Builders of small pick-and-place and assembly machines need a flat air slide that carries a gripper or pusher out and back without letting it turn. The product is a dual-rod pneumatic cylinder with a tool plate. We are a components maker with our own lines, and dedicated tooling is acceptable. We will make 10,000 a year of this size. Customers bolt it into crowded machines, run it all shift and do not oil it.

The host and tool patterns are fixed:

- **Host, from above:** two M5 cap screws on the centre line, 30 and 90 mm behind the front face.
- **Host, from either side:** four M4 threads a side, at the same two stations, in rows 9.5 mm apart about mid-height.
- **Tool:** two M5 threads in the front of the plate, 50 mm apart, and two M4 threads at the same spacing in its top and in its bottom edge.
- **Air:** M5 ports usable from either side, 6 mm tube, speed adjustable each way.
- **Signals:** 24 V DC, one for each end of the stroke, adjustable in position.

| Need | Target or limit |
|---|---|
| Stroke | 70 mm |
| Adjustment of the retracted end | at least 4 mm |
| Theoretical force at 0.5 MPa | at least 280 N out, 200 N in |
| Highest supply / proof pressure | 0.7 / 1.05 MPa |
| Tool, mounted level, centre of mass at the plate's face | 0.4 kg at 300 mm/s |
| Roll of the plate, also when the tool is twisted | within 0.1° each way |
| Length retracted, with air fittings | at most 205 mm |
| Width with air fittings | at most 105 mm |
| Height, leads run off to the host | at most 28 mm |
| Mass with fittings and switches | at most 750 g |
| Surroundings | indoors, 5 to 60 °C |
| Substances | RoHS |

## Design

**Getting 280 N into 28 mm of height**

Force and height pull against each other, so I start there. 280 N at 0.5 MPa needs 560 mm² of piston. One round piston of that area is 26.7 mm across, which leaves 1.3 mm of the permitted height for both walls together. One piston between two guide rods is therefore out. Two pistons side by side share the work, and each rod then also guides. Two 16 mm bores give only 201 N. Two 20 mm bores give 2 × 314 mm² × 0.5 MPa = 314 N, in a body 25 mm high with 2.5 mm over each bore.

The return stroke limits the rods. With 10 mm rods it gives 2 × 236 mm² × 0.5 = 236 N. With 12 mm rods it would give 201 N, which leaves nothing in hand.

The host's M5 screws pass down the web between the bores, in 5.5 mm holes. With the bores 28 mm apart the web is 8 mm thick, and 1.25 mm stands on each side of a hole. At 26 mm apart only 0.25 mm would stand, so 28 it is. The body is 64 mm wide. That leaves 8 mm outside each bore for the M5 ports and side threads, and room for a switch groove in the top beside each bore.

At 10,000 a year I extrude the body in 6063-T6 with the bores and the lipped grooves already in the section. Milling from bar would mean cutting every groove under its lips. The bores are then reamed, honed and hard anodised as a running surface for the seals. At proof pressure the wall over a bore carries 1.05 × 20 / (2 × 2.5) = 4.2 MPa, so pressure does not set the wall.

Lengthwise a bore divides into 42 mm for the rod cover and what holds it, 70 of travel, 2 for a bumper, 5 for the magnet, 9.5 of piston, 3.5 of gap and 8 for the head cover and its ring. That makes 140 mm.

There is no room for cover screws in a 2.5 mm wall, so the covers sit against steps and are held by DIN 472 rings. The seats are 22 mm, so seals up to 20.8 mm across pass the ring grooves untouched and enter the bore by a 20° cone. At proof pressure a head cover pushes with 1.05 × 314 = 330 N on a groove shoulder of about 35 mm², or 9 MPa.

**Air from either side**

A 2.5 mm drilling at each end runs from side to side through both bores and the web. Any port can then take a flow control or a plug, and both use the same stud and gasket. At 300 mm/s the pistons sweep 188 cm³/s. The head covers' edges leave about 4.1 mm² of the rear drilling open, so the air moves there at some 46 m/s. The flow control's 2 mm throat is narrower, at 3.1 mm², and makes that 60 m/s. That is usable, but I want the speed measured.

**Two rods and one plate**

Ball bushes for a 10 mm rod are 17 to 19 mm across. Inside a 20 mm bore they leave at most 1.5 mm of cover, of which an O-ring groove takes 1.2. I use bought PTFE-lined wrapped bushes, 10 × 12 × 10, two in each turned 6061 cover. Their centres are 24.7 mm apart, with grease between them. At full stroke the tool's weight acts 106 mm ahead of the front bush's centre. The front bushes carry 3.9 × (106 + 24.7) / 24.7 = 21 N from the tool, or 10 N each. Plate and rods bring that to about 13 N, or 0.13 MPa on 10 × 10 mm.

Ordinary fits would leave 0.04 mm of play in the bushes and 0.045 mm round the covers, which only O-rings centre in the bores. With the rods 28 mm apart, the plate could then roll by 0.085 / 28, or 0.17°, before a rod bends, and the tolerances of bought bushes and bar can double the bushes' share. So the bush seats are bored to suit each batch of bushes, at about 11.98 mm, and rods are paired with covers by gauge for 0.02 mm of play. The bushes swell a cover as they go in, so it is finish-turned after that, to 0.01 mm of play in its own bore. Together that is 0.03 / 28, or 0.06°, at the price of harder assembly.

The rods are bought C45 bar, ground, chromed and polished to 9.98 mm, with only the ends worked. If both were bolted hard to the plate, any error in pitch or length would bind them. So one rod is drawn against the floor of a slot in the plate's back by an M6 screw. Its hole has 0.3 mm of room all round, which takes up the pitch. The other rod slides in a 10 mm hole, finds its own length and is locked by an M8 set screw on a flat. The flat allows about 0.2 mm each way. The plate is 62 × 23 × 12 mm, cut from a 6061 extrusion that already has the slot.

Each piston screws onto an M6 stud and clamps an aluminium holder against the rod's shoulder. The holder carries a ring magnet for the switches. The pistons clear the bores by 0.1 mm a side, so a centred piston rubs only at its seal. Retracted, though, its rear edge lies 87 mm behind the bushes, and their play can tip it by 0.01 + 87 × 0.02 / 34.7 = 0.06 mm. The cover's own play adds about 0.03 mm. That uses up nearly all the room, so the piston may still touch the anodised bore.

**Where the slide stops**

Going out, a urethane ring on each rod lands on its cover. At 0.7 MPa each takes 220 N on about 76 mm², or 2.9 MPa.

Coming in, the plate meets a urethane pad in the head of an adjustable M6 bolt. The natural place for the bolt is midway between the rods, on their centre line. But the cover seats stand only 6 mm apart there, and an M6 thread would leave no wall. I raise it 6.5 mm, where the seats curve away. Between thread and ring groove 0.9 mm remains. The price is a moment. The pad bears only above the plate's slot, about 7.2 mm up: 330 N × 7.2 mm = 2.4 N m at 0.7 MPa, or about 50 N on each bush while the slide rests on its stop.

The bolt can go 2.5 mm past its zero before its head meets the lock nut. I estimate that the pad gives 0.6 mm, so of the 3.5 mm gap behind the pistons 0.4 remains. On that estimate the pad stops the slide at every setting. Impact, length tolerances and the pad's creep at 60 °C still have to be worked out against the 0.4 mm; if they use it up, the lock nut must be thicker.

The bolt is cold headed and thread rolled. The pad and bumpers are injection moulded, and the washers that close the rod seals are stamped. Zinc-plated parts get a trivalent passivation, dyed yellow on the bolt, its nut and the set screw, because yellow chromate would bring in hexavalent chromium.

**Putting it together**

The cover goes onto each rod from the piston end, so its seal never crosses a flat. Bumper, holder, magnet and piston follow. Each rod set enters from the front, then its washer and ring, while the head covers go in from the rear. Then come stop bolt, plate, plugs, flow controls and switches. No cable runs to the plate. The switch leads leave rearward and are tied in a hank on top for storage. With the plate, ring and washer off, a worn rod seal can be hooked out of its open recess, but a new one must then pass the rod's flats over a thin sleeve. The other way is to draw the rod set and break the piston's thread locker, so this is a bench job.

**Against the brief**

- Stroke: met, 70 mm.
- Adjustment: met, 5 mm, with 8 mm of thread still engaged. Nothing stops a user from unscrewing the bolt further, so it needs a mark at 5 mm, which is still to be drawn.
- Force: met, 314 N out and 236 N in.
- Pressure: wall and ring stresses are low; proof and leakage are to be tested.
- Tool of 0.4 kg at 300 mm/s: bush loads are met, at 0.13 MPa × 0.3 m/s = 0.04 MPa·m/s where handbooks allow dry PTFE-lined bushes about 1.8. Speed and bumper life are to be tested. The moving 0.65 kg brings 0.03 J.
- Roll: not shown to be met when the tool is twisted, so I count it as missed. The play in bushes and covers gives 0.06°. That leaves 0.04° for the bending of the rods, to be measured once the buyer says how hard the tool is twisted. If they bend further, the slide needs stiffer guiding, which the model doesn't have.
- Length retracted: met. Plate and body measure 164 mm; with the rear elbow turned rearward it is 178, or 183 with the stop fully out.
- Width: met, about 91 mm with both flow controls on one side and their needles open.
- Height: met, 25.1 mm over the label, with the elbows turned along the body.
- Mass: met, about 660 g by estimate.
- Temperature: nitrile and urethane suit the range; to be tested at both ends.
- RoHS: the finishes specified comply; not shown for the whole slide until suppliers declare the bought parts.
- Running without oil: to be tested, with an eye on the close fit of the rods in their bushes and on the pistons where they can touch the bores.
- Host, tool and air connections: met. A side used for mounting takes the flush plugs, since the flow controls stand up to 27 mm out.
- Signals: met once set. The rear switch is delivered at a point 25 mm out and must be slid 25 mm rearward to report the retracted end.

Three more weak spots are mine. The pad overlaps the plate's slot, so about 34 mm² carries 330 N, or 10 MPa, and its life needs a test. The rear mounting hole lies 1.25 mm from the working bores, so I want them gauged with the screw tight. And the 12 mm gap behind the plate can pinch a finger, so the host must guard it. That guard has to keep hands off the moving tool as well, whose shape only the machine's builder knows, so it is part of the machine, and a sheet packed with each slide has to say so. That sheet isn't among the product's pieces yet and must be added before release.

design.py (build123d, millimetres) builds the pieces and their assembly, and ends with product, the parts list, where each made piece names the folder of its shop programs. Its other words: bodies: what moves as one, the first standing still; joins: how the copies of a body hold; joints: a tree, each at 0 in the pose drawn; after: joints that move first; holds_by: the pair that keeps a setting, or hand, or load; stops: copies that meet at the end of a range; cables: drawn only; order: each copy with the way it comes from, and how far; show: about six seconds of the product at work; stands: false if it is held, hung or bolted down; mounted: what a wall, door or bench holds; comes_out: pulls right out; in_place: wound, tied or threaded where it sits; carries: the load of its use; yearly: how many are made in a year; spec: the ratings, loads, sizes and flows of such a product; drives: what moves each axis; tools: tool points with their payload. Part 1 of 2:

FILE: design.py
"""Dual-rod air cylinder with slide bearings: two bores of 20, stroke 70, two flow controls, two reed switches.

x runs across the body, y from its front face to its rear, z up from the mounting face. The plate extends toward -y.
"""
import math

from build123d import *


# ---- Ratings
BORE, ROD, STROKE = 20, 10, 70
WORKING_MPA, HIGHEST_MPA, PROOF_MPA = 0.5, 0.7, 1.05
PUSH_AREA = 2 * math.pi * BORE**2 / 4
SPEED, PAYLOAD_KG = 300, 0.4
OUT = 7.5  # how far the plate stands out from its retracted place
PITCH = {2.5: 0.45, 4: 0.7, 5: 0.8, 6: 1, 8: 1.25}  # ISO 261 coarse threads
TAP_DRILL = {4: 3.3, 5: 4.2, 6: 5, 8: 6.8}
EDGE = 0.3  # broken edges and the mouths of holes
LEAD_IN = 0.5  # where a seal or a fit goes in

# ---- Body
BODY_W, BODY_H, BODY_L, BODY_R = 64, 25, 70 + STROKE, 0.6
AXIS_Z = BODY_H / 2
ROD_PITCH = 28
ROD_XS = (ROD_PITCH / 2, -ROD_PITCH / 2)
SLOT_X, SLOT_MOUTH = 26.8, 5.8  # switch grooves
SLOT_W, SLOT_DEPTH, SLOT_LIP, SLOT_R = 6.8, 4.8, 1, 1.5
SEAT_D = 22  # seats of the covers: the seals pass them and their ring grooves without touching
BORE_MOUTH_D, BORE_LEAD_ANGLE = 21.2, 20  # ISO 3601-2 lead-in at both ends of a bore, for seals 20.6 to 20.8 across
BORE_LEAD_L = (BORE_MOUTH_D - BORE) / 2 / math.tan(math.radians(BORE_LEAD_ANGLE))
RING_GROOVE_D, RING_GROOVE_W, RING_MARGIN = 23, 1.1, 1.5  # DIN 472 groove for a bore of 22
RING_T, RING_LUG, RING_BACK, RING_EYE = 1, 4.2, 2.5, 2  # DIN 472 ring 22 x 1, 23.5 across when free, drawn as it sits
RING_FACE = RING_MARGIN + RING_GROOVE_W
FRONT_SEAT_L, REAR_SEAT_L = RING_FACE + 4, RING_FACE + 1
SLOT_XS = (SLOT_X, -SLOT_X)
MOUNT_YS = (30, 90)
MOUNT_D, MOUNT_CBORE_D, MOUNT_CBORE_DEPTH = 5.5, 9.5, 5.3  # for ISO 4762 M5 screws
MOUNT_SINK_D = 7  # countersink in the counterbore's floor
SIDE_THREAD, SIDE_DEPTH, SIDE_DRILLED, SIDE_ROWS = 4, 5.5, 6.7, 9.5  # side mounting threads
PORT_YS = (45, BODY_L - 8)
SPOT_D, SPOT_DEPTH = 12, 1.5  # each port's sealing face takes ISO 16030 M5 fittings with hexagons up to 10, and is sunk so that a plug lies flush
PORT_THREAD, PORT_DEPTH, PORT_DRILLED, PORT_EDGE = 5, 4.5, 5.7, 0.1  # M5 x 0.8 air ports
PASSAGE_D = 2.5  # through both bores and the web between them
PASSAGE_YS = (PORT_YS[0], PORT_YS[1] - 0.7)  # the rear one lies forward in its port, clear of the head covers' O-rings

# ---- Stop bolt
STOP_THREAD, STOP_UP, STOP_ADJUST = 6, 6.5, 5
STOP_DEPTH, STOP_DRILLED, STOP_SHANK = 15, 18, 18.5
STOP_AF, STOP_HEAD, NUT_H = 10, 4, 3
PAD_D, PAD_T = 8.5, 2.5
PAD_STEM_D, PAD_STEM_L, PAD_RECESS, PAD_GRIP = 5, 2.3, 2.5, 0.4
PAD_BARB_D, PAD_GROOVE_D, PAD_GROOVE_W, PAD_LIP = 5.8, 6, 1, 1.2  # the stem's barb springs into an undercut of the recess

# ---- Plate
PLATE_W, PLATE_H, PLATE_T, PLATE_R, PLATE_GAP = 62, 23, 12, 0.5, 12
KEY_W, KEY_DEPTH, KEY_R = 8.6, 2.5, 0.3  # the slot along its back, which takes the flats of the bolted rod
TOOL_XS = (25, -25)
FACE_THREAD, EDGE_THREAD = 5, 4
EDGE_DEPTH, EDGE_DRILLED = 6, 7.2
BOLT_THREAD, BOLT_L, BOLT_HEAD_D, BOLT_HEAD_H, BOLT_KEY = 6, 12, 10, 6, 5  # ISO 4762 M6 x 12
BOLT_HOLE, BOLT_CBORE_D, BOLT_CBORE_DEPTH = 6.6, 11, 6.3
SET_THREAD, SET_L, SET_KEY = 8, 6, 4  # ISO 4026 M8 x 6

# ---- Rod cover
FLANGE_D = SEAT_D - 0.2
RETAINER_D, RETAINER_HOLE, RETAINER_T = FLANGE_D, 10.6, 1
COVER_Y = RING_FACE + RETAINER_T
COVER_END, COVER_FLANGE = 42, FRONT_SEAT_L - COVER_Y - 0.1
COVER_D, COVER_L = BORE - 0.035, COVER_END - COVER_Y  # anodising takes 0.025 of the play; each cover is turned to suit its bore, with 0.01 left
COVER_ORING, COVER_GLAND_D, GLAND_W = (17, 1.5), 17.6, 2
GLAND_ZS = (8, COVER_L - 4)
WAIST_D, WAIST_Z, WAIST_L = 18, 21, 14
ROD_SEAL_D, ROD_SEAL_H, ROD_SEAL_RECESS = 14, 2.8, 3.2
LIP = 0.3  # how far the free lip of a seal stands into what it seals on
BUSH_SEAT_D, BUSH_L, BUSH_TIGHT, BUSH_BORE = 11.98, 10, 0.04, ROD  # ISO 3547 wrapped bush 10 x 12 x 10, as pressed into a seat bored to suit its batch
BUSH_ZS = (ROD_SEAL_RECESS, COVER_L - LEAD_IN - BUSH_L)  # the room between the two holds grease

# ---- Head cover, from its outer face inward
HEAD_FLANGE, HEAD_D, HEAD_L, HEAD_EDGE = REAR_SEAT_L - RING_FACE, BORE - 0.1, 5.4, 0.2
HEAD_GLAND_Z = 3.6
# The recess takes the piston's boss and leaves the retracted piston 3.5 clear. The stop bolt can go 2.5 past its zero at most,
# until its head meets the nut, and the pad gives 0.6: the pad stops the slide at every setting.
HEAD_RECESS_D, HEAD_RECESS = 12, 3

# ---- Piston, from the rod's shoulder rearward
BUMPER_D, BUMPER_HOLE, BUMPER_T = 17, 9.7, 2  # lands on the cover's face, outside the bush
HOLDER_D, HOLDER_FLANGE, HOLDER_L = 17, 1.8, 5
MAGNET_D, MAGNET_HOLE, MAGNET_T = 19, 12, 3
SPIGOT_D = MAGNET_HOLE - 0.2
PISTON_D, PISTON_L, PISTON_BOSS_D, PISTON_BOSS_L = BORE - 0.2, 12.5, HEAD_RECESS_D - 1, HEAD_RECESS
PISTON_GROOVE_D, PISTON_GROOVE_W, PISTON_GROOVE_Z, PISTON_SEAL_W = 14, 2.6, 4, 2.2
PILOT_D, PILOT_L, PILOT_BORE_L = 7, 7.7, 3
ROD_ORING, ROD_GLAND_D, ROD_GLAND_L = (7, 1), 8.6, 1.3
PIN_HOLE_D, PIN_HOLE_DEPTH, PIN_HOLE_PITCH = 2.5, 2, 15  # for a pin driver
STUD_THREAD, STUD_L, RELIEF_D, RELIEF_L = 6, HOLDER_L + PISTON_L, 4.6, 2

# ---- Rods
ROD_D = ROD - 0.02  # piston-rod bar 10 f7 as sold: ground, hard chromed 20 um, polished to Ra 0.2; paired by gauge for 0.02 of play in the bushes
SCORE_W, SCORE_DEPTH, SCORE_BACK = 0.5, 0.2, 5  # a fine groove round each rod behind the plate; it never reaches the seal
ROD_PILOT_D = PILOT_D - 0.04
FLATS_AF, FLATS_L = 8, 3.5
SET_FLAT_DEPTH, SET_FLAT_L = 1, 8.4
ROD_SUNK = 0.3  # the clamped rod's end behind the plate's face
PLATE_Y = -(PLATE_GAP + PLATE_T + OUT)
SHOULDER_Y = COVER_END + STROKE + BUMPER_T - OUT
BOLTED_ROD_L = SHOULDER_Y - (PLATE_Y + PLATE_T - KEY_DEPTH)
CLAMPED_ROD_L = SHOULDER_Y - (PLATE_Y + ROD_SUNK)
SET_FLAT_Z = PLATE_Y + PLATE_T / 2 - SHOULDER_Y
SCORE_Z = PLATE_Y + PLATE_T + SCORE_BACK - SHOULDER_Y
ROD_TAPPED, ROD_DRILLED = 11, 14

# ---- Plugs and flow controls share one stud and gasket, so they change sides freely
PORT_STUD = 3.5
GASKET_D, GASKET_T, GASKET_LIP_D, GASKET_FREE = 8, 0.5, 6.6, 0.65  # the steel ring takes the torque, and holds the lip's squeeze at 23%
GASKET_TOP = GASKET_T - SPOT_DEPTH
PLUG_HEAD, PLUG_KEY, PLUG_KEY_DEPTH = -GASKET_TOP, 2.5, 2

# ---- Flow control, outward from the body's side
SWIVELS = (0, 172)  # the tube sockets, from rearward over the top
STEM_D, STEM_AF, STEM_NECK_D = 7, 7, 6
ELBOW_FROM, ELBOW_TO, STEM_HEX_TO, STEM_L = 1.5, 12, 15.5, 16.8
ELBOW_D, ELBOW_Z, ELBOW_NECK_D = 10.5, 7, 8.5
SOCKET_D, SOCKET_FROM, SOCKET_TO, TUBE_D = 11.5, 7.5, 18, 6  # push-in socket for 6 mm tube
GUIDE_D, GUIDE_T, COLLAR_AT, COLLAR_T = 11, 1.2, 20, 1.8
GUIDE_SEAT_D, GUIDE_SEAT_L, COLLAR_SLEEVE_D = 9.5, 5, 7.6
THROAT_D, THROAT_Z, GALLERY_D, GALLERY_L, DUCT_D = 2, 4.5, 5.6, 4, 3
NEEDLE_THREAD, NEEDLE_PITCH, NEEDLE_LIFT, NEEDLE_THREAD_Z = 4, 0.5, 1.5, 10.5
LOCK_D, LOCK_T, KNOB_D, KNOB_Z, KNOB_L = 7.5, 1.8, 6, 20.8, 5

# ---- Switches, leads and label
SWITCH_L, SWITCH_PLAY = 33, 0.15
# Each switch slides along its groove, and its screw jacks it against the lips. As set here, the front one reports the
# extended end and the rear one a point 25 out; slid 25 rearward, it reports the retracted end.
SWITCH_YS = (34, 76)
SWITCH_H = SLOT_DEPTH - 0.4
SWITCH_THREAD, SWITCH_SCREW_L, SWITCH_SCREW_Y, SWITCH_KEY = 2.5, 4, 3.5, 1.3
SWITCH_NOSE_L, SWITCH_NOSE_DROP = 6.5, 0.5
PANEL_W, PANEL_L, PANEL_Y, PANEL_DEPTH = 4.4, 20, 17.5, 0.2
LAMP_D, LAMP_Y = 2, 30
LEAD_D = 2.7
MARKER_D, MARKER_L = 4.2, 14
BOOT_D, BOOT_L = 6, 10
CONNECTOR_W, CONNECTOR_H, CONNECTOR_L, CONTACT_PITCH = 8, 6, 11, 2.5  # JST SM, two poles
HANK_X, HANK_Y, HANK_Z, STRAND = 18.5, 101, 30.5, 2.8
TIE_W, TIE_T, TIE_SPAN, TIE_HIGH, TIE_TAIL = 2.5, 1, 11.6, 8, 11
LABEL_W, LABEL_L, LABEL_T, LABEL_R, LABEL_Y = 20, 14, 0.1, 0.5, 8.2

UP = (Align.CENTER, Align.CENTER, Align.MIN)
DOWN = (Align.CENTER, Align.CENTER, Align.MAX)


def facing(at, normal):
    return Plane(origin=at, z_dir=normal)


def rims(part, d, *zs):
    """The round edges of diameter d at the heights zs."""
    return [e for e in part.edges().filter_by(GeomType.CIRCLE)
            if abs(e.radius - d / 2) < 1e-4 and any(abs(e.arc_center.Z - z) < 1e-4 for z in zs)]


def tapped_hole(thread, depth, drilled, edge=EDGE):
    """Cutter for a countersunk tapped hole, from z = 0 down."""
    with BuildPart(mode=Mode.PRIVATE) as hole:
        Cylinder(TAP_DRILL[thread] / 2, drilled, align=DOWN)
        Cylinder(thread / 2, depth, align=DOWN)
        Cone(thread / 2, thread / 2 + edge, edge, align=DOWN)
    return hole.part


def hexagon(af, height):
    """A hexagon on z = 0 with its corners chamfered at both ends."""
    corner = af / math.sqrt(3)
    with BuildPart(mode=Mode.PRIVATE) as part:
        Cylinder(corner + 0.1, height, align=UP)
        chamfer(part.edges().filter_by(GeomType.CIRCLE), corner - af / 2 + 0.15)
        with BuildSketch():
            RegularPolygon(corner, 6)
        extrude(amount=height, mode=Mode.INTERSECT)
    return part.part


def slot_section(play, depth):
    """A switch groove from its mouth down, or with play the switch that hangs under its lips."""
    mouth, wide = SLOT_MOUTH / 2 - play, SLOT_W / 2 - play
    lip = SLOT_LIP - play
    with BuildSketch(mode=Mode.PRIVATE) as section:
        half = [(wide, -depth), (wide, -lip - wide + mouth), (mouth, -lip), (mouth, 0)]
        Polygon(*half, *[(-x, y) for x, y in reversed(half)], align=None)
        fillet(section.vertices().group_by(Axis.Y)[0], SLOT_R - play)
    return section.sketch


def body_section(bore=BORE):
    slot = slot_section(0, SLOT_DEPTH)
    with BuildSketch(Plane.XZ, mode=Mode.PRIVATE) as section:
        RectangleRounded(BODY_W, BODY_H, BODY_R)
        with Locations(*[(x, 0) for x in ROD_XS]):
            Circle(bore / 2, mode=Mode.SUBTRACT)
        with Locations(*[(x, BODY_H / 2) for x in SLOT_XS]):
            add(slot, mode=Mode.SUBTRACT)
        fillet([v for v in section.vertices().group_by(Axis.Y)[-1] if abs(v.X) < SLOT_X + SLOT_W / 2], 0.4)
    return section.sketch


def plate_section():
    with BuildSketch(Plane.YZ, mode=Mode.PRIVATE) as section:
        RectangleRounded(PLATE_T, PLATE_H, PLATE_R, align=(Align.MIN, Align.CENTER))
        with Locations((PLATE_T, 0)):
            RectangleRounded(2 * KEY_DEPTH, KEY_W, KEY_R, mode=Mode.SUBTRACT)
        fillet([v for v in section.vertices().group_by(Axis.X)[-1] if abs(v.Y) < KEY_W], PLATE_R)  # the stop pad lands on this edge
    return section.sketch


# ======== Made pieces

def make_body():
    """The bores are honed, then hard anodised. Origin: the front face, midway between the bores."""
    section = body_section()
    side_hole = tapped_hole(SIDE_THREAD, SIDE_DEPTH, SIDE_DRILLED)
    port = tapped_hole(PORT_THREAD, PORT_DEPTH, PORT_DRILLED, PORT_EDGE)
    stop_hole = tapped_hole(STOP_THREAD, STOP_DEPTH, STOP_DRILLED)
    with BuildPart() as body:
        extrude(section, amount=BODY_L, dir=(0, 1, 0))
        for y, way, seat in ((0, 1, FRONT_SEAT_L), (BODY_L, -1, REAR_SEAT_L)):
            with Locations(*[facing((x, y, 0), (0, way, 0)) for x in ROD_XS]):
                Cylinder(SEAT_D / 2, seat, align=UP, mode=Mode.SUBTRACT)
                Cone(SEAT_D / 2 + EDGE, SEAT_D / 2, LEAD_IN, align=UP, mode=Mode.SUBTRACT)
                with Locations((0, 0, RING_MARGIN)):
                    Cylinder(RING_GROOVE_D / 2, RING_GROOVE_W, align=UP, mode=Mode.SUBTRACT)
                with Locations((0, 0, seat)):
                    Cone(BORE_MOUTH_D / 2, BORE / 2, BORE_LEAD_L, align=UP, mode=Mode.SUBTRACT)
        with Locations(*[(0, y, BODY_H / 2) for y in MOUNT_YS]):
            CounterBoreHole(MOUNT_D / 2, MOUNT_CBORE_D / 2, MOUNT_CBORE_DEPTH)
            Cone(MOUNT_CBORE_D / 2, MOUNT_CBORE_D / 2 + EDGE, EDGE, align=DOWN, mode=Mode.SUBTRACT)
            with Locations((0, 0, -MOUNT_CBORE_DEPTH)):
                Cone(MOUNT_D / 2, MOUNT_SINK_D / 2, (MOUNT_SINK_D - MOUNT_D) / 2, align=DOWN, mode=Mode.SUBTRACT)
        for side in (1, -1):
            x, normal = side * BODY_W / 2, (side, 0, 0)
            with Locations(*[facing((x, y, z), normal) for y in MOUNT_YS for z in (SIDE_ROWS / 2, -SIDE_ROWS / 2)]):
                add(side_hole, mode=Mode.SUBTRACT)
            with Locations(*[facing((x, y, 0), normal) for y in PORT_YS]):
                Cylinder(SPOT_D / 2, SPOT_DEPTH, align=DOWN, mode=Mode.SUBTRACT)
                with Locations((0, 0, -SPOT_DEPTH)):
                    add(port, mode=Mode.SUBTRACT)
        with Locations(*[facing((0, y, 0), (1, 0, 0)) for y in PASSAGE_YS]):
            Hole(PASSAGE_D / 2)
        with Locations(facing((0, 0, STOP_UP), (0, -1, 0))):
            add(stop_hole, mode=Mode.SUBTRACT)
    return body.part


def make_plate():
    """Origin: the middle of the front face."""
    section = plate_section()
    edge_hole = tapped_hole(EDGE_THREAD, EDGE_DEPTH, EDGE_DRILLED)
    set_hole = tapped_hole(SET_THREAD, PLATE_H / 2, PLATE_H / 2)
    front = (0, -1, 0)
    with BuildPart() as plate:
        extrude(section, amount=PLATE_W / 2, both=True)
        with Locations(facing((ROD_XS[0], 0, 0), front)):
            CounterBoreHole(BOLT_HOLE / 2, BOLT_CBORE_D / 2, BOLT_CBORE_DEPTH)
        with Locations(facing((ROD_XS[1], 0, 0), front), facing((ROD_XS[1], PLATE_T, 0), (0, 1, 0))):
            CounterSinkHole(ROD / 2, ROD / 2 + EDGE, counter_sink_angle=90)
        with Locations(*[facing((x, 0, 0), front) for x in TOOL_XS]):
            CounterSinkHole(FACE_THREAD / 2, FACE_THREAD / 2 + EDGE, counter_sink_angle=90)
        with Locations(*[facing((x, PLATE_T / 2, up * PLATE_H / 2), (0, 0, up)) for x in TOOL_XS for up in (1, -1)]):
            add(edge_hole, mode=Mode.SUBTRACT)
        with Locations((ROD_XS[1], PLATE_T / 2, PLATE_H / 2)):
            add(set_hole, mode=Mode.SUBTRACT)
    return plate.part


def plain_rod(length):
    """Origin: the shoulder. The stud for the piston points to +z."""
    with BuildPart(mode=Mode.PRIVATE) as rod:
        Cylinder(ROD_D / 2, length, align=DOWN)
        Cylinder(ROD_PILOT_D / 2, PILOT_L, align=UP)
        Cylinder(RELIEF_D / 2, STUD_L, align=UP)
        with Locations((0, 0, STUD_L)):
            Cylinder(STUD_THREAD / 2, STUD_L - PILOT_L - RELIEF_L, align=DOWN)
        chamfer(rims(rod, ROD_D, -length) + rims(rod, STUD_THREAD, STUD_L), LEAD_IN)
        chamfer(rims(rod, ROD_PILOT_D, PILOT_L) + rims(rod, ROD_D, 0), EDGE)
        with BuildSketch(Plane.XZ):
            with Locations((ROD_D / 2 - SCORE_DEPTH, SCORE_Z)):
                Rectangle(ROD, SCORE_W, align=(Align.MIN, Align.CENTER))
        revolve(axis=Axis.Z, mode=Mode.SUBTRACT)
    return rod.part


def make_bolted_rod():
    blank, hole = plain_rod(BOLTED_ROD_L), tapped_hole(BOLT_THREAD, ROD_TAPPED, ROD_DRILLED)
    with BuildPart() as rod:
        add(blank)
        with Locations(*[(0, side * (FLATS_AF + ROD) / 2, -BOLTED_ROD_L) for side in (1, -1)]):
            Box(ROD, ROD, FLATS_L, align=UP, mode=Mode.SUBTRACT)
        with Locations(facing((0, 0, -BOLTED_ROD_L), (0, 0, -1))):
            add(hole, mode=Mode.SUBTRACT)
    return rod.part


def make_clamped_rod():
    blank = plain_rod(CLAMPED_ROD_L)
    with BuildPart() as rod:
        add(blank)
        with Locations((0, SET_FLAT_DEPTH - ROD, SET_FLAT_Z)):
            Box(ROD, ROD, SET_FLAT_L, mode=Mode.SUBTRACT)
    return rod.part


def make_rod_cover():
    """Carries the rod seal and, in one bored seat, both bushes. Origin: the outer face."""
    with BuildPart() as cover:
        Cylinder(FLANGE_D / 2, COVER_FLANGE, align=UP)
        Cylinder(COVER_D / 2, COVER_L, align=UP)
        Hole(BUSH_SEAT_D / 2)
        Hole(ROD_SEAL_D / 2, ROD_SEAL_RECESS)
        with BuildSketch(Plane.XZ):
            with Locations(*[(COVER_GLAND_D / 2, z) for z in GLAND_ZS]):
                Rectangle(ROD, GLAND_W, align=(Align.MIN, Align.CENTER))
            with Locations((WAIST_D / 2, WAIST_Z)):
                Rectangle(ROD, WAIST_L, align=(Align.MIN, Align.CENTER))
        revolve(axis=Axis.Z, mode=Mode.SUBTRACT)
        chamfer(rims(cover, FLANGE_D, 0) + rims(cover, COVER_D, COVER_L) + rims(cover, ROD_SEAL_D, 0), EDGE)
        chamfer(rims(cover, BUSH_SEAT_D, ROD_SEAL_RECESS, COVER_L), EDGE)
    return cover.part


def make_head_cover():
    """Seals in the bore itself, past the lead-in. Origin: the outer face."""
    with BuildPart() as cover:
        Cylinder(FLANGE_D / 2, HEAD_FLANGE, align=UP)
        Cylinder(HEAD_D / 2, HEAD_L, align=UP)
        with Locations((0, 0, HEAD_L)):
            Hole(HEAD_RECESS_D / 2, HEAD_RECESS)
        with BuildSketch(Plane.XZ):
            with Locations((COVER_GLAND_D / 2, HEAD_GLAND_Z)):
                Rectangle(ROD, GLAND_W, align=(Align.MIN, Align.CENTER))
        revolve(axis=Axis.Z, mode=Mode.SUBTRACT)
        chamfer(rims(cover, FLANGE_D, 0) + rims(cover, HEAD_D, HEAD_L) + rims(cover, HEAD_RECESS_D, HEAD_L), HEAD_EDGE)
    return cover.part


def make_piston():
    with BuildPart() as piston:
        Cylinder(PISTON_D / 2, PISTON_L - PISTON_BOSS_L, align=UP)
        Cylinder(PISTON_BOSS_D / 2, PISTON_L, align=UP)  # the boss lengthens the thread, and the step keeps the rear port open
        Hole(STUD_THREAD / 2)
        Hole(PILOT_D / 2, PILOT_BORE_L)
        Hole(ROD_GLAND_D / 2, ROD_GLAND_L)
        with BuildSketch(Plane.XZ):
            with Locations((PISTON_GROOVE_D / 2, PISTON_GROOVE_Z)):
                Rectangle(ROD, PISTON_GROOVE_W, align=(Align.MIN, Align.CENTER))
        revolve(axis=Axis.Z, mode=Mode.SUBTRACT)
        chamfer(rims(piston, PISTON_D, 0, PISTON_L - PISTON_BOSS_L) + rims(piston, PISTON_BOSS_D, PISTON_L)
                + rims(piston, STUD_THREAD, PISTON_L) + rims(piston, ROD_GLAND_D, 0), EDGE)
        with Locations((0, 0, PISTON_L - PISTON_BOSS_L)), PolarLocations(PIN_HOLE_PITCH / 2, 2):
            Hole(PIN_HOLE_D / 2, PIN_HOLE_DEPTH)
    return piston.part


def make_magnet_holder():
    with BuildPart() as holder:
        Cylinder(HOLDER_D / 2, HOLDER_FLANGE, align=UP)
        Cylinder(SPIGOT_D / 2, HOLDER_L, align=UP)
        Hole(PILOT_D / 2)
        chamfer(rims(holder, SPIGOT_D, HOLDER_L) + rims(holder, PILOT_D, 0), EDGE)
    return holder.part


def washer(d, hole, thickness):
    with BuildPart() as part:
        Cylinder(d / 2, thickness, align=UP)
        Hole(hole / 2)
    return part.part


def make_seal_retainer():
    return washer(RETAINER_D, RETAINER_HOLE, RETAINER_T)


def make_bumper():
    with BuildPart() as bumper:
        Cylinder(BUMPER_D / 2, BUMPER_T, align=UP)
        Hole(BUMPER_HOLE / 2)
        chamfer(rims(bumper, BUMPER_D, BUMPER_T) + rims(bumper, BUMPER_HOLE, BUMPER_T), LEAD_IN)
    return bumper.part


def make_stop_bolt():
    """Origin: under the head."""
    head = hexagon(STOP_AF, STOP_HEAD)
    with BuildPart() as bolt:
        add(head)
        Cylinder(STOP_THREAD / 2, STOP_SHANK, align=DOWN)
        chamfer(rims(bolt, STOP_THREAD, -STOP_SHANK), LEAD_IN)
        with Locations((0, 0, STOP_HEAD)):
            Hole(PAD_STEM_D / 2, PAD_RECESS)
        with Locations((0, 0, STOP_HEAD - PAD_LIP)):
            Cylinder(PAD_GROOVE_D / 2, PAD_GROOVE_W, align=DOWN, mode=Mode.SUBTRACT)
    return bolt.part


def make_stop_pad():
    neck = PAD_LIP + 0.2
    with BuildPart() as pad:
        with BuildSketch():
            Circle(PAD_D / 2)
        extrude(amount=PAD_T, taper=1)
        fillet(pad.edges().sort_by(Axis.Z)[-1], LEAD_IN)
        Cylinder((PAD_STEM_D + PAD_GRIP) / 2, neck, align=DOWN)
        with Locations((0, 0, -neck)):
            Cone(PAD_STEM_D / 2 - EDGE, PAD_BARB_D / 2, PAD_STEM_L - neck, align=DOWN)
    return pad.part


def make_label():
    with BuildPart() as label:
        with BuildSketch():
            RectangleRounded(LABEL_W, LABEL_L, LABEL_R)
        extrude(amount=LABEL_T)
    return label.part


# ======== Bought pieces

def make_o_ring(bore, cord):
    with BuildPart() as ring:
        Torus((bore + cord) / 2, cord / 2)
    return ring.part


def make_magnet():
    return washer(MAGNET_D, MAGNET_HOLE, MAGNET_T)


def make_rod_bush():
    with BuildPart() as bush:
        Cylinder((BUSH_SEAT_D + BUSH_TIGHT) / 2, BUSH_L, align=UP)
        Hole(BUSH_BORE / 2)
        chamfer(bush.edges().filter_by(GeomType.CIRCLE), EDGE)
    return bush.part


def make_gasket_ring():
    return washer(GASKET_D, GASKET_LIP_D, GASKET_T)


def make_port_gasket():
    """The lip that is bonded into the steel ring, at its free size."""
    inner, outer, middle = PORT_THREAD / 2, GASKET_LIP_D / 2, GASKET_T / 2
    half = [(inner, 0.05), (outer - 0.4, GASKET_FREE / 2), (outer - 0.25, GASKET_FREE / 2), (outer, 0.15)]
    with BuildPart() as lip:
        with BuildSketch(Plane.XZ):
            Polygon(*[(r, middle - z) for r, z in half], *[(r, middle + z) for r, z in reversed(half)], align=None)
        revolve(axis=Axis.Z)
    return lip.part


def make_marker_sleeve():
    return washer(MARKER_D, STRAND, MARKER_L)


def make_connector_boot():
    return washer(BOOT_D, STRAND, BOOT_L)


def make_piston_seal():
    """Double-acting, waisted, drawn at its free size."""
    high = (BORE - PISTON_GROOVE_D) / 2 + LIP + 0.1
    with BuildPart() as seal:
        with BuildSketch(Plane.XZ):
            with Locations((BORE / 2 + LIP - high / 2, 0)):
                RectangleRounded(high, PISTON_SEAL_W, 0.9)
                with GridLocations(0, PISTON_SEAL_W + 0.6, 1, 2):
                    Circle(0.7, mode=Mode.SUBTRACT)
        revolve(axis=Axis.Z)
    return seal.part


def make_rod_seal():
    """A U-cup at its free size, with the lips toward +z."""
    inner, outer, lip = ROD / 2, ROD_SEAL_D / 2, 0.8
    with BuildPart() as seal:
        with BuildSketch(Plane.XZ):
            Polygon((inner, 0), (outer, 0), (outer, ROD_SEAL_H / 2), (outer + LIP / 2, ROD_SEAL_H),
                    (outer + LIP / 2 - lip, ROD_SEAL_H), ((inner + outer) / 2, ROD_SEAL_H / 2),
                    (inner - LIP + lip, ROD_SEAL_H), (inner - LIP, ROD_SEAL_H), (inner, ROD_SEAL_H / 2), align=None)
        revolve(axis=Axis.Z)
    return seal.part


def make_retaining_ring():
    r, offset = RING_GROOVE_D / 2, 0.5
    with BuildPart() as ring:
        with BuildSketch():
            Circle(r)
            with Locations((0, offset)):
                Circle(r - RING_BACK + offset, mode=Mode.SUBTRACT)
            Polygon((0, 0), (r / 2, 2 * r), (-r / 2, 2 * r), align=None, mode=Mode.SUBTRACT)
            with PolarLocations(r - RING_LUG / 2 - 0.1, 2, start_angle=65, angular_range=100):
                Circle(RING_LUG / 2 - 0.1)
                Circle(RING_EYE / 2, mode=Mode.SUBTRACT)
        extrude(amount=RING_T)
    return ring.part


def make_socket_screw():
    with BuildPart() as screw:
        Cylinder(BOLT_HEAD_D / 2, BOLT_HEAD_H, align=UP)
        Cylinder(BOLT_THREAD / 2, BOLT_L, align=DOWN)
        chamfer(rims(screw, BOLT_HEAD_D, BOLT_HEAD_H) + rims(screw, BOLT_THREAD, -BOLT_L), LEAD_IN)
        with BuildSketch(Plane.XY.offset(BOLT_HEAD_H)):
            RegularPolygon(BOLT_KEY / 2, 6, major_radius=False)
        extrude(amount=-3.3, mode=Mode.SUBTRACT)
    return screw.part


def make_set_screw(thread, length, key):
    with BuildPart() as screw:
        Cylinder(thread / 2, length, align=DOWN)
        chamfer(rims(screw, thread, -length), min(0.6, 0.12 * thread))
        with BuildSketch():
            RegularPolygon(key / 2, 6, major_radius=False)
        extrude(amount=-0.4 * length, mode=Mode.SUBTRACT)
    return screw.part


def make_lock_nut():
    blank = hexagon(STOP_AF, NUT_H)
    with BuildPart() as nut:
        add(blank)
        Hole(STOP_THREAD / 2)
    return nut.part


def make_port_plug():
    """Origin: under the head."""
    with BuildPart() as plug:
        Cylinder(GASKET_D / 2, PLUG_HEAD, align=UP)
        Cylinder(PORT_THREAD / 2, PORT_STUD, align=DOWN)
        chamfer(rims(plug, GASKET_D, PLUG_HEAD) + rims(plug, PORT_THREAD, -PORT_STUD), EDGE)
        with BuildSketch(Plane.XY.offset(PLUG_HEAD)):
            RegularPolygon(PLUG_KEY / 2, 6, major_radius=False)
        extrude(amount=-PLUG_KEY_DEPTH, mode=Mode.SUBTRACT)
    return plug.part


def make_valve_stem():
    # The check seal that lets air in past the needle stays undrawn inside this bought unit
    nut = hexagon(STEM_AF, STEM_HEX_TO - ELBOW_TO)
    with BuildPart() as stem:
        with Locations((0, 0, GASKET_TOP)):
            Cylinder(PORT_THREAD / 2, PORT_STUD, align=DOWN)
            for d, top in ((GASKET_D, ELBOW_FROM), (STEM_D, ELBOW_TO), (STEM_NECK_D, STEM_L)):
                Cylinder(d / 2, top - GASKET_TOP, align=UP)
        with Locations((0, 0, ELBOW_TO)):
            add(nut)
        with BuildSketch(Plane.XZ):
            with Locations((GALLERY_D / 2, ELBOW_Z)):
                Rectangle(STEM_D, GALLERY_L, align=(Align.MIN, Align.CENTER))
        revolve(axis=Axis.Z, mode=Mode.SUBTRACT)
        with Locations((0, 0, STEM_L)):
            CounterBoreHole(THROAT_D / 2, NEEDLE_THREAD / 2, STEM_L - THROAT_Z)
        with Locations(facing((0, 0, ELBOW_Z), (0, 1, 0)), facing((0, 0, ELBOW_Z), (1, 0, 0))):
            Hole(THROAT_D / 2)
    return stem.part


def make_valve_elbow():
    """The tube socket points to +x."""
    with BuildPart() as elbow:
        with Locations((0, 0, ELBOW_FROM)):
            Cylinder(ELBOW_D / 2, ELBOW_TO - ELBOW_FROM, align=UP)
        fillet(elbow.edges().filter_by(GeomType.CIRCLE), 0.8)
        with Locations(facing((0, 0, ELBOW_Z), (1, 0, 0))):
            Cylinder(ELBOW_NECK_D / 2, SOCKET_FROM, align=UP)
            with Locations((0, 0, SOCKET_FROM)):
                Cone(ELBOW_NECK_D / 2, SOCKET_D / 2, 1, align=DOWN)
                Cylinder(SOCKET_D / 2, SOCKET_TO - SOCKET_FROM, align=UP)
                Cylinder(TUBE_D / 2, SOCKET_TO, align=UP, mode=Mode.SUBTRACT)
            Cylinder(DUCT_D / 2, SOCKET_TO, align=UP, mode=Mode.SUBTRACT)
            with Locations((0, 0, SOCKET_TO)):
                Hole(GUIDE_SEAT_D / 2, GUIDE_SEAT_L)
        Hole(STEM_D / 2)
    return elbow.part


def make_valve_guide():
    with BuildPart() as guide:
        Cylinder(GUIDE_D / 2, GUIDE_T, align=UP)
        Cylinder(GUIDE_SEAT_D / 2 + 0.02, GUIDE_SEAT_L, align=DOWN)
        with Locations((0, 0, -GUIDE_SEAT_L)):
            Hole(COLLAR_SLEEVE_D / 2 + EDGE, GUIDE_SEAT_L - 1)
        Hole(COLLAR_SLEEVE_D / 2)
    return guide.part


def make_valve_collar():
    with BuildPart() as collar:
        Cylinder(SOCKET_D / 2, COLLAR_T, align=UP)
        Cylinder(COLLAR_SLEEVE_D / 2, GUIDE_SEAT_L, align=DOWN)
        with Locations((0, 0, SOCKET_TO - COLLAR_AT - 1)):
            Cone(COLLAR_SLEEVE_D / 2, COLLAR_SLEEVE_D / 2 + EDGE, 1, align=DOWN)
        Hole(TUBE_D / 2)
        fillet(rims(collar, SOCKET_D, COLLAR_T) + rims(collar, TUBE_D, COLLAR_T), 0.6)
    return collar.part


def knurled(d, height, flutes):
    with BuildPart(mode=Mode.PRIVATE) as part:
        Cylinder(d / 2, height, align=UP)
        chamfer(part.edges().filter_by(GeomType.CIRCLE), EDGE)
        with PolarLocations(d / 2, flutes, start_angle=180 / flutes):
            Box(EDGE, EDGE, height, rotation=(0, 0, 45), align=UP, mode=Mode.SUBTRACT)
    return part.part


def make_valve_needle():
    knob = knurled(KNOB_D, KNOB_L, 20)
    with BuildPart() as needle:
        with Locations((0, 0, KNOB_Z)):
            add(knob)
            Cylinder(NEEDLE_THREAD / 2, KNOB_Z - NEEDLE_THREAD_Z, align=DOWN)
            Cylinder(THROAT_D / 2 + EDGE, KNOB_Z - THROAT_Z - 2 * NEEDLE_LIFT, align=DOWN)
        with Locations((0, 0, THROAT_Z + NEEDLE_LIFT)):
            Cone(THROAT_D / 2 - EDGE, THROAT_D / 2 + EDGE, 2 * NEEDLE_LIFT)
        with Locations((0, 0, KNOB_Z + KNOB_L)):
            Box(0.8, KNOB_D, 0.8, align=DOWN, mode=Mode.SUBTRACT)
    return needle.part


def make_valve_nut():
    blank = knurled(LOCK_D, LOCK_T, 24)
    with BuildPart() as nut:
        add(blank)
        Hole(NEEDLE_THREAD / 2)
    return nut.part


def make_switch():
    """Origin: the top of its front end."""
    section = Plane.XZ * slot_section(SWITCH_PLAY, SWITCH_H)
    with BuildPart() as switch:
        extrude(section, amount=SWITCH_L, dir=(0, 1, 0))
        with Locations((0, SWITCH_SCREW_Y, 0)):
            Hole(SWITCH_THREAD / 2)
        Box(SLOT_W, SWITCH_NOSE_L, SWITCH_NOSE_DROP, align=(Align.CENTER, Align.MIN, Align.MAX), mode=Mode.SUBTRACT)
        with Locations((0, PANEL_Y, 0)):
            Box(PANEL_W, PANEL_L, PANEL_DEPTH, align=DOWN, mode=Mode.SUBTRACT)
        with Locations((0, LAMP_Y, 0)):
            Hole(LAMP_D / 2, PANEL_DEPTH)
    return switch.part


def make_connector():
    """Origin: where the lead enters; the mouth, with its keyway and two panel catches, points to +z."""
    wall = 0.8
    with BuildPart() as connector:
        Box(CONNECTOR_W, CONNECTOR_H, CONNECTOR_L, align=UP)
        fillet(connector.edges().filter_by(Axis.Z), 0.6)
        with Locations((0, 0, CONNECTOR_L)):
            Box(CONNECTOR_W - 2 * wall, CONNECTOR_H - 2 * wall, 7, align=DOWN, mode=Mode.SUBTRACT)
            Box(3.6, CONNECTOR_H, 2.5, align=DOWN, mode=Mode.SUBTRACT)
        with GridLocations(CONTACT_PITCH, 0, 2, 1):
            Box(0.6, 0.6, CONNECTOR_L - 3, align=UP)
        with Locations((0, CONNECTOR_H / 2, CONNECTOR_L / 2)):
            Box(2, 2 * wall, 2)
        with BuildSketch(Plane.XZ):
            x = CONNECTOR_W / 2
            Polygon((x, 1), (x + 1.6, 5.5), (x + 1.6, 6.5), (x + wall, 6.5), (x, 3.5), align=None)
            mirror(about=Plane.YZ)
        extrude(amount=1.5, both=True)
    return connector.part


def make_tie(span, high, tail):
    """A cable tie drawn tight round a bundle that runs along z; head and tail at +x."""
    with BuildPart() as tie:
        with BuildSketch():
            RectangleRounded(span + 2 * TIE_T, high + 2 * TIE_T, high / 2 + TIE_T - 0.1)
            with Locations((span / 2, 0)):
                Rectangle(tail, TIE_T, align=(Align.MIN, Align.CENTER))
            RectangleRounded(span, high, high / 2 - 0.1, mode=Mode.SUBTRACT)
        extrude(amount=TIE_W / 2, both=True)
        with Locations((span / 2 + TIE_T / 2, 0, 0)):
            Box(3.5, 4, TIE_W + 2, align=(Align.MIN, Align.CENTER, Align.CENTER))
    return tie.part


# ======== Places

def in_bores(y, way=1):
    """One place in each bore, with the piece's z pointing rearward (1) or forward (-1)."""
    return [Location((x, y, AXIS_Z), (-90 * way, 0, 0)) for x in ROD_XS]


def on_stop(y):
    return Location((0, y, AXIS_Z + STOP_UP), (90, 0, 0))


def run(start, toward):
    """A straight stretch of lead, as a plane whose z runs along it and whose x lies level."""
    way = Vector(toward) - Vector(start)
    return Plane(origin=start, x_dir=Vector(0, 0, 1).cross(way), z_dir=way)


def along(stretch, *distances):
    return [(stretch.offset(s).origin, stretch.z_dir) for s in distances]


def strand(across, layer, way):
    """Where a lead passes through the hank's tie: ten strands, packed three, four and three."""
    return [((HANK_X + across * STRAND, HANK_Y, HANK_Z + layer * STRAND * math.sin(math.pi / 3)), (0, way, 0))]


def bight(centre, radius, way, lean):
    """Half a turn of lead at the front (-1) or rear (1) of the hank. It starts on the side that lean names: 0 right, 90 top, 180 left."""
    side, tip = Vector(1, 0, 0).rotate(Axis.Y, -lean), Vector(0, way, 0)
    turns = [math.radians(a) for a in range(0, 181, 45)]
    return [(Vector(centre) + (side * math.cos(a) + tip * math.sin(a)) * radius, tip * math.cos(a) - side * math.sin(a)) for a in turns]

PISTON_Y = SHOULDER_Y + HOLDER_L
STOP_Y = -(PLATE_GAP - PAD_T - STOP_HEAD)
VALVES = [Plane.YZ.shift_origin((0, y, AXIS_Z)).offset(BODY_W / 2).location * Rot(0, 0, turn) for y, turn in zip(PORT_YS, SWIVELS)]
SOCKETS = [place * Location((0, 0, ELBOW_Z), (0, 90, 0)) for place in VALVES]
PLUGS = [Location((-BODY_W / 2, y, AXIS_Z), (0, -90, 0)) for y in PORT_YS]
SPOT_FACES = [place * Pos(0, 0, -SPOT_DEPTH) for place in VALVES + PLUGS]
SWITCHES = [Location((x, y, BODY_H)) for x, y in zip(SLOT_XS, SWITCH_YS)]

# Both leads leave their switches rearward, are wound into one tied hank on the top face, and end in connectors.
# The hank is for storage, and is wound tighter than a lead is laid at work; it is untied to set the switches and plug them in.
LEAD_Z = BODY_H - SWITCH_H / 2
LEAD_STARTS = [run((x, y + SWITCH_L, LEAD_Z), (x, BODY_L, LEAD_Z)) for x, y in zip(SLOT_XS, SWITCH_YS)]
REAR_MARKER = run((-22.5, 115.5, 28), (-9, 119.5, 29))
HANK_MARKER = run((36.5, 85, 30), (27, 96.5, 30.5))
TOP_MARKER = run((25.5, 94.5, 37), (34, 80, 37))
FRONT_END = run((35.5, 78.5, 36.5), (49, 63.5, 34))
REAR_END = run((25.5, 107, 29.5), (30.5, 126, 29))
FRONT_LEAD = (along(LEAD_STARTS[0], 0, MARKER_L + 1) + [((25.5, 90, 26.5), (-0.6, 1, 0.4))]
              + strand(0, -1, 1) + bight((16, 113.5, 34), 7.5, 1, 269)
              + strand(-0.5, 0, -1) + bight((21, 81.5, 29.5), 8, -1, 180)
              + strand(0.5, 0, 1) + bight((19.5, 112.5, 35), 7, 1, 267)
              + strand(0, 1, -1) + along(TOP_MARKER, 0, MARKER_L) + along(FRONT_END, 0, BOOT_L))
REAR_LEAD = (along(LEAD_STARTS[1], 0) + along(REAR_MARKER, 0, MARKER_L + 5) + [((5, 112.5, 27.5), (1, -1, 0))]
             + strand(-1, -1, -1) + bight((19.5, 82, 26.5), 14, -1, 180)
             + strand(1, -1, 1) + bight((22.5, 113, 34), 7.5, 1, 262)
             + strand(1, 1, -1) + bight((26.5, 81, 32.5), 9.5, -1, 0)
             + strand(-1, 1, 1) + bight((12.5, 111, 35), 6.5, 1, 88)
             + strand(-1.5, 0, -1) + bight((22, 79, 29.5), 12.5, -1, 180)[:-1] + along(HANK_MARKER, 0, MARKER_L)
             + strand(1.5, 0, 1) + along(REAR_END, 0, BOOT_L))
MARKERS = [LEAD_STARTS[0].offset(1), REAR_MARKER, HANK_MARKER, TOP_MARKER]
BOOTS = [FRONT_END, REAR_END]

if __name__ == "__main__":
    switch_screw = Location((0, SWITCH_SCREW_Y, SWITCH_SCREW_L - SLOT_DEPTH))
    assembly = Compound(children=[
        Location((0, 0, AXIS_Z)) * make_body(),  # Body-1
        Location((0, PLATE_Y, AXIS_Z)) * make_plate(),  # Plate-1
        in_bores(SHOULDER_Y)[0] * make_bolted_rod(),  # Bolted rod-1
        in_bores(SHOULDER_Y)[1] * make_clamped_rod(),  # Clamped rod-1
        in_bores(PLATE_Y + BOLT_CBORE_DEPTH, -1)[0] * make_socket_screw(),  # Rod screw-1
        Location((ROD_XS[1], PLATE_Y + PLATE_T / 2, AXIS_Z + ROD / 2 - SET_FLAT_DEPTH + SET_L)) * make_set_screw(SET_THREAD, SET_L, SET_KEY),  # Set screw-1
        *[place * make_bumper() for place in in_bores(SHOULDER_Y, -1)],  # Bumper
        *[place * make_magnet_holder() for place in in_bores(SHOULDER_Y)],  # Magnet holder
        *[place * make_magnet() for place in in_bores(SHOULDER_Y + HOLDER_FLANGE)],  # Magnet
        *[place * make_piston() for place in in_bores(PISTON_Y)],  # Piston
        *[place * make_o_ring(*ROD_ORING) for place in in_bores(PISTON_Y + ROD_GLAND_L - ROD_ORING[1] / 2)],  # Piston O-ring
        *[place * make_piston_seal() for place in in_bores(PISTON_Y + PISTON_GROOVE_Z)],  # Piston seal
        *[place * make_rod_cover() for place in in_bores(COVER_Y)],  # Rod cover
        *[place * make_rod_bush() for z in BUSH_ZS for place in in_bores(COVER_Y + z)],  # Rod bush
        *[place * make_rod_seal() for place in in_bores(COVER_Y)],  # Rod seal
        *[place * make_seal_retainer() for place in in_bores(RING_FACE)],  # Seal retainer
        *[place * make_head_cover() for place in in_bores(BODY_L - RING_FACE, -1)],  # Head cover
        *[place * make_o_ring(*COVER_ORING) for z in GLAND_ZS for place in in_bores(COVER_Y + z)],  # Cover O-ring
        *[place * make_o_ring(*COVER_ORING) for place in in_bores(BODY_L - RING_FACE - HEAD_GLAND_Z)],  # Head O-ring
        *[place * make_retaining_ring() for y in (RING_FACE - RING_T, BODY_L - RING_FACE) for place in in_bores(y)],  # Retaining ring
        on_stop(STOP_Y) * make_stop_bolt(),  # Stop bolt-1
        on_stop(STOP_Y - STOP_HEAD) * make_stop_pad(),  # Stop pad-1
        on_stop(0) * make_lock_nut(),  # Lock nut-1
        *[place * Pos(0, 0, GASKET_TOP) * make_port_plug() for place in PLUGS],  # Port plug
        *[place * make_gasket_ring() for place in SPOT_FACES],  # Gasket ring
        *[place * make_port_gasket() for place in SPOT_FACES],  # Port gasket
        *[place * make_valve_stem() for place in VALVES],  # Valve stem
        *[place * make_valve_elbow() for place in VALVES],  # Valve elbow
        *[place * Pos(0, 0, SOCKET_TO) * make_valve_guide() for place in SOCKETS],  # Valve guide
        *[place * Pos(0, 0, COLLAR_AT) * make_valve_collar() for place in SOCKETS],  # Valve collar
        *[place * make_valve_needle() for place in VALVES],  # Valve needle
        *[place * Pos(0, 0, STEM_L) * make_valve_nut() for place in VALVES],  # Valve lock nut
        *[place * make_switch() for place in SWITCHES],  # Reed switch
        *[place * switch_screw * make_set_screw(SWITCH_THREAD, SWITCH_SCREW_L, SWITCH_KEY) for place in SWITCHES],  # Switch screw
        *[stretch.location * make_marker_sleeve() for stretch in MARKERS],  # Marker sleeve
        *[stretch.location * make_connector_boot() for stretch in BOOTS],  # Connector boot
        *[stretch.offset(BOOT_L).location * make_connector() for stretch in BOOTS],  # Connector
        Location((HANK_X, HANK_Y, HANK_Z), (90, 0, 0)) * make_tie(TIE_SPAN, TIE_HIGH, TIE_TAIL),  # Cable tie-1
        REAR_MARKER.offset(MARKER_L + TIE_W + TIE_T).location * Rot(0, 0, 180) * make_tie(STRAND, STRAND, 5),  # Marker tie-1
        Location((0, LABEL_Y, BODY_H)) * make_label(),  # Label-1
    ])


# ======== The product

def both(*names):
    return [f"{name}-{n}" for name in names for n in (1, 2)]


def put(copies, way, travel):
    return {"put": copies, "from": way, "travel": travel}


def thread(male, d, z0, z1, pitch=None, y=0):
    return {"male": male, "d": d, "pitch": pitch or PITCH[d], "from": [0, y, z0], "to": [0, y, z1]}


def made(folder, material, finish, **more):
    return {"folder": folder, "material": material, "finish": finish, **more}


def bought(name, material, finish, grams, **more):
    return {"bought": name, "material": material, "finish": finish, "grams": grams, **more}


FRONT, REAR, RIGHT, LEFT, ABOVE = [0, -1, 0], [0, 1, 0], [1, 0, 0], [-1, 0, 0], [0, 0, 1]


def bore_steps(n, rod):
    """What goes into one bore, in order."""
    return [
        {"group": f"piston {n}", "steps": [
            {"put": [f"Piston-{n}"]}, put([f"Piston seal-{n}"], REAR, 12), put([f"Piston O-ring-{n}"], FRONT, 5)]},
        {"group": f"rod cover {n}", "steps": [
            {"put": [f"Rod cover-{n}"]}, put([f"Rod bush-{n}"], FRONT, 20), put([f"Rod bush-{n + 2}"], REAR, 15),
            put([f"Cover O-ring-{n}"], FRONT, 10), put([f"Cover O-ring-{n + 2}"], REAR, 10), put([f"Rod seal-{n}"], FRONT, 10)]},
        {"group": f"rod {n}", "steps": [  # the cover goes on from the piston end, so that its seal never crosses a flat
            {"put": [rod]}, put([f"@rod cover {n}"], REAR, BODY_L), put([f"Bumper-{n}"], REAR, 25),
            put([f"Magnet holder-{n}"], REAR, 25), put([f"Magnet-{n}"], REAR, 25), put([f"@piston {n}"], REAR, 25)]},
        {"group": f"head cover {n}", "steps": [{"put": [f"Head cover-{n}"]}, put([f"Head O-ring-{n}"], REAR, 10)]},
        put([f"@rod {n}"], FRONT, BODY_L),
        put([f"Seal retainer-{n}"], FRONT, 40), put([f"Retaining ring-{n}"], FRONT, 40),
        put([f"@head cover {n}"], REAR, 15), put([f"Retaining ring-{n + 2}"], REAR, 15)]


def fitting_steps(n):
    """One plug, one flow control and one switch."""
    return [
        {"group": f"plug {n}", "steps": [{"put": [f"Port plug-{n}"]}, put([f"Gasket ring-{n + 2}", f"Port gasket-{n + 2}"], RIGHT, 10)]},
        put([f"@plug {n}"], LEFT, 15),
        {"group": f"flow control {n}", "steps": [
            {"put": [f"Valve {part}-{n}" for part in ("stem", "elbow", "guide", "collar", "needle", "lock nut")]},
            put([f"Gasket ring-{n}", f"Port gasket-{n}"], LEFT, 10)]},
        put([f"@flow control {n}"], RIGHT, 15),
        put([f"Reed switch-{n}"], REAR, BODY_L - SWITCH_YS[n - 1] + 5), put([f"Switch screw-{n}"], ABOVE, 10)]


FLOW_CONTROL = "meter-out elbow flow control valve with check seal, M5 to 6 mm tube, 1 MPa"
GASKET = "M5 port gasket 8 x 5 x 0.5, stainless ring with bonded NBR lip"
CONNECTOR = "two-pole keyed cable connector JST SMR-02V with boot, 3 A"
ANODISED = "anodised aluminium"
# Zinc plate takes a trivalent passivation throughout. The yellow is a dye in its thick layer (ISO 4042 Cn), with no sealer.
# The hardened set screw is ordered baked after plating, before it is passivated and dyed.
YELLOW_ZINC = "#8a6a3c zinc, trivalent passivated and dyed yellow"
BROWN_BRASS = "#80523a brass"
STOP_TURN = 360 * STOP_ADJUST / PITCH[STOP_THREAD]
NEEDLE_TURN = 360 * NEEDLE_LIFT / NEEDLE_PITCH
ENDS = ("front", "rear")

product = {
    "name": "Dual-rod air cylinder, 20 mm bores, 70 mm stroke",
    "yearly": 10000,
    "pieces": {
        "Body": made("body", "aluminium 6063-T6", ANODISED, threads=[
            {"male": False, "d": STOP_THREAD, "pitch": PITCH[STOP_THREAD], "from": [0, 0, STOP_UP], "to": [0, STOP_DEPTH, STOP_UP]}]),
        "Plate": made("plate", "aluminium 6061-T6", ANODISED),
        "Bolted rod": made("bolted_rod", "steel C45", "chrome", threads=[thread(True, STUD_THREAD, PILOT_L + RELIEF_L, STUD_L)]),
        "Clamped rod": made("clamped_rod", "steel C45", "chrome", threads=[thread(True, STUD_THREAD, PILOT_L + RELIEF_L, STUD_L)]),
        "Piston": made("piston", "aluminium 6061-T6", "aluminium", threads=[thread(False, STUD_THREAD, PILOT_BORE_L, PISTON_L)]),
        "Magnet holder": made("magnet_holder", "aluminium 6061-T6", "aluminium"),
        "Rod cover": made("rod_cover", "aluminium 6061-T6", "aluminium"),
        "Head cover": made("head_cover", "aluminium 6061-T6", ANODISED),
        "Seal retainer": made("seal_retainer", "stainless steel 304", "stainless steel"),
        "Bumper": made("bumper", "TPU", "#a8935a plastic"),
        "Stop pad": made("stop_pad", "TPU", "#a8935a plastic"),
        "Stop bolt": made("stop_bolt", "cold-heading steel C10C", YELLOW_ZINC,
                          threads=[thread(True, STOP_THREAD, -PITCH[STOP_THREAD], -STOP_SHANK)]),
        "Label": made("label", "PET", "white plastic"),
        "Lock nut": {"bought": "ISO4035 M6", "finish": YELLOW_ZINC},
        "Rod screw": {"bought": "ISO4762 M6x12", "finish": "zinc steel"},
        "Set screw": {"bought": "ISO4026 M8x6", "finish": YELLOW_ZINC},
        "Switch screw": {"bought": "ISO4026 M2.5x4", "finish": "blackened steel"},
        "Cover O-ring": {"bought": "ORING 17x1.5", "material": "rubber NBR"},
        "Head O-ring": {"bought": "ORING 17x1.5", "material": "rubber NBR"},
        "Piston O-ring": {"bought": "ORING 7x1", "material": "rubber NBR"},
        "Piston seal": bought("pneumatic piston seal NBR 20 x 14 x 2.2", "rubber NBR", "black rubber", 0.4),
        "Rod seal": bought("pneumatic U-cup rod seal NBR 10 x 14 x 2.8", "rubber NBR", "black rubber", 0.2),
        "Rod bush": bought("wrapped plain bush ISO 3547 10 x 12 x 10, steel-backed bronze, PTFE-lined", "steel", "zinc steel", 2.5),
        "Gasket ring": bought(GASKET, "stainless steel", "stainless steel", 0.06),
        "Port gasket": bought(GASKET, "rubber NBR", "black rubber", 0.01),
        "Retaining ring": bought("internal retaining ring (circlip) DIN 472 22 x 1", "spring steel", "blackened steel", 1, flexible=True),
        "Magnet": bought("ring magnet NdFeB 19 x 12 x 3, axially magnetised", "neodymium", "nickel", 3.8),
        "Port plug": bought("hexagon socket port plug M5 with low head", "steel", "nickel", 0.8, threads=[thread(True, PORT_THREAD, 0, -PORT_STUD)]),
        "Valve stem": bought(FLOW_CONTROL, "brass", BROWN_BRASS, 4, threads=[
            thread(True, PORT_THREAD, GASKET_TOP, GASKET_TOP - PORT_STUD), thread(False, NEEDLE_THREAD, ELBOW_Z + THROAT_D / 2, STEM_L, NEEDLE_PITCH)]),
        "Valve elbow": bought(FLOW_CONTROL, "PBT", "black plastic", 1.8),
        "Valve guide": bought(FLOW_CONTROL, "stainless steel", "stainless steel", 1.2),
        "Valve collar": bought(FLOW_CONTROL, "acetal (POM)", "#1f4f96 plastic", 0.3),
        "Valve needle": bought(FLOW_CONTROL, "brass", BROWN_BRASS, 2.4, threads=[thread(True, NEEDLE_THREAD, NEEDLE_THREAD_Z, KNOB_Z, NEEDLE_PITCH)]),
        "Valve lock nut": bought(FLOW_CONTROL, "brass", "nickel", 0.5, threads=[thread(False, NEEDLE_THREAD, 0, LOCK_T, NEEDLE_PITCH)]),
        "Reed switch": bought("two-wire reed switch for cylinder grooves, 24 V DC 40 mA, potted, with two-core lead", "PBT", "#26262b plastic", 2,
                              threads=[thread(False, SWITCH_THREAD, -SWITCH_NOSE_DROP, -SWITCH_H, y=SWITCH_SCREW_Y)]),
        "Marker sleeve": bought("wire marker sleeve 2.8 x 14", "PVC", "#ddd3b0 plastic", 0.2),
        "Connector": bought(CONNECTOR, "PA6", "black plastic", 0.6),
        "Connector boot": bought(CONNECTOR, "PVC", "black plastic", 0.3),
        "Cable tie": bought("nylon cable tie 2.5 mm, natural", "PA6", "#d8d6cc plastic", 0.2, flexible=True),
        "Marker tie": bought("nylon cable tie 2.5 mm, dark", "PA6", "#2e1c16 plastic", 0.1, flexible=True),
    },
    "bodies": {
        "frame": ["Body-1"],  # with the valve elbows, which swivel on their stems as sold
        "slide": ["Plate-1", "Bolted rod-1", "Clamped rod-1", "Rod screw-1", "Set screw-1",
                  *both("Bumper", "Magnet holder", "Magnet", "Piston", "Piston O-ring", "Piston seal")],
        "stop": ["Stop bolt-1", "Stop pad-1"],
        "stop nut": ["Lock nut-1"],
        "front needle": ["Valve needle-1"], "front nut": ["Valve lock nut-1"],
        "rear needle": ["Valve needle-2"], "rear nut": ["Valve lock nut-2"],
        "front switch": ["Reed switch-1", "Switch screw-1", "Marker sleeve-1"],
        "rear switch": ["Reed switch-2", "Switch screw-2"],
    },
    "joins": [
        ["Stop pad-1", "Stop bolt-1", "snap"], ["Label-1", "Body-1", "glue"],
        ["Bumper-1", "Bolted rod-1", "press"], ["Bumper-2", "Clamped rod-1", "press"],
        # Screwed with thread locker: pistons at 3 N m, rod screw at 4.5, set screw at 8.
        # Air plugs and flow controls go in dry, at 1 to 1.5 N m onto their gaskets' steel rings.
        ["Piston-1", "Bolted rod-1", "glue"], ["Piston-2", "Clamped rod-1", "glue"],
        ["Rod screw-1", "Bolted rod-1", "glue"], ["Set screw-1", "Plate-1", "glue"],
        # A stepped mandrel presses each bush in, and stops on the cover's face. The bushes swell the cover, so it is finish-turned after that.
        *[[f"Rod bush-{k}", f"Rod cover-{n}", "press"] for n in (1, 2) for k in (n, n + 2)],
        *[[f"Retaining ring-{n}", "Body-1", "snap"] for n in (1, 2, 3, 4)],
        *[[f"Valve guide-{n}", f"Valve elbow-{n}", "press"] for n in (1, 2)],
    ],
    "joints": [
        {"name": "stroke", "type": "slide", "on": "frame", "moves": "slide", "at": [ROD_XS[0], COVER_Y + COVER_L / 2, AXIS_Z], "axis": FRONT,
         "range": [-OUT, STROKE - OUT]},
        # Nothing ends the stop bolt's outward travel: its range is the rated 5 mm, which leaves 8 mm of thread engaged.
        {"name": "stop setting", "type": "screw", "on": "frame", "moves": "stop", "at": [0, 0, AXIS_Z + STOP_UP], "axis": FRONT,
         "pitch": PITCH[STOP_THREAD], "range": [0, STOP_TURN], "after": {"stop lock": 180},
         "holds_by": ["Lock nut-1", "Body-1"]},
        {"name": "stop lock", "type": "screw", "on": "stop", "moves": "stop nut", "at": [0, -NUT_H / 2, AXIS_Z + STOP_UP], "axis": FRONT,
         "pitch": PITCH[STOP_THREAD], "range": [-STOP_TURN, 360], "after": {"stop setting": STOP_TURN},
         "holds_by": ["Lock nut-1", "Body-1"]},
        *[{"name": f"{end} throttle", "type": "screw", "on": "frame", "moves": f"{end} needle", "at": [BODY_W / 2 + STEM_HEX_TO, y, AXIS_Z],
           "axis": RIGHT, "pitch": NEEDLE_PITCH, "range": [-NEEDLE_TURN, NEEDLE_TURN], "after": {f"{end} lock": NEEDLE_TURN},
           "holds_by": [f"Valve lock nut-{n}", f"Valve stem-{n}"]} for n, end, y in zip((1, 2), ENDS, PORT_YS)],
        *[{"name": f"{end} lock", "type": "screw", "on": f"{end} needle", "moves": f"{end} nut", "at": [BODY_W / 2 + STEM_L + LOCK_T / 2, y, AXIS_Z],
           "axis": RIGHT, "pitch": NEEDLE_PITCH, "range": [-NEEDLE_TURN, NEEDLE_TURN], "after": {f"{end} throttle": NEEDLE_TURN},
           "holds_by": [f"Valve lock nut-{n}", f"Valve stem-{n}"]} for n, end, y in zip((1, 2), ENDS, PORT_YS)],
        # The grooves are open at both ends: a switch goes from the back of the plate to the last place where its screw still bears.
        *[{"name": f"{end} switch setting", "type": "slide", "on": "frame", "moves": f"{end} switch", "at": [x, y + SWITCH_L / 2, LEAD_Z],
           "axis": REAR, "range": [PLATE_Y + PLATE_T - y, BODY_L - y - 2 * SWITCH_SCREW_Y], "comes_out": True,
           "holds_by": [f"Switch screw-{n}", "Body-1"]} for n, end, x, y in zip((1, 2), ENDS, SLOT_XS, SWITCH_YS)],
    ],
    "stops": [
        {"joint": "stroke", "at": -OUT, "between": ["Plate-1", "Stop pad-1"]},
        {"joint": "stroke", "at": STROKE - OUT, "between": ["Bumper-1", "Rod cover-1"]},
        {"joint": "stroke", "at": STROKE - OUT, "between": ["Bumper-2", "Rod cover-2"]},
    ],
    # Both pistons drive. These are the pushing forces; pulling gives 236 N rated and 330 N peak
    "drives": [{"joint": "stroke", "by": ["Body-1", "Piston-1"], "rated": round(PUSH_AREA * WORKING_MPA),
                "peak": round(PUSH_AREA * HIGHEST_MPA), "speed": SPEED, "brake": False}],
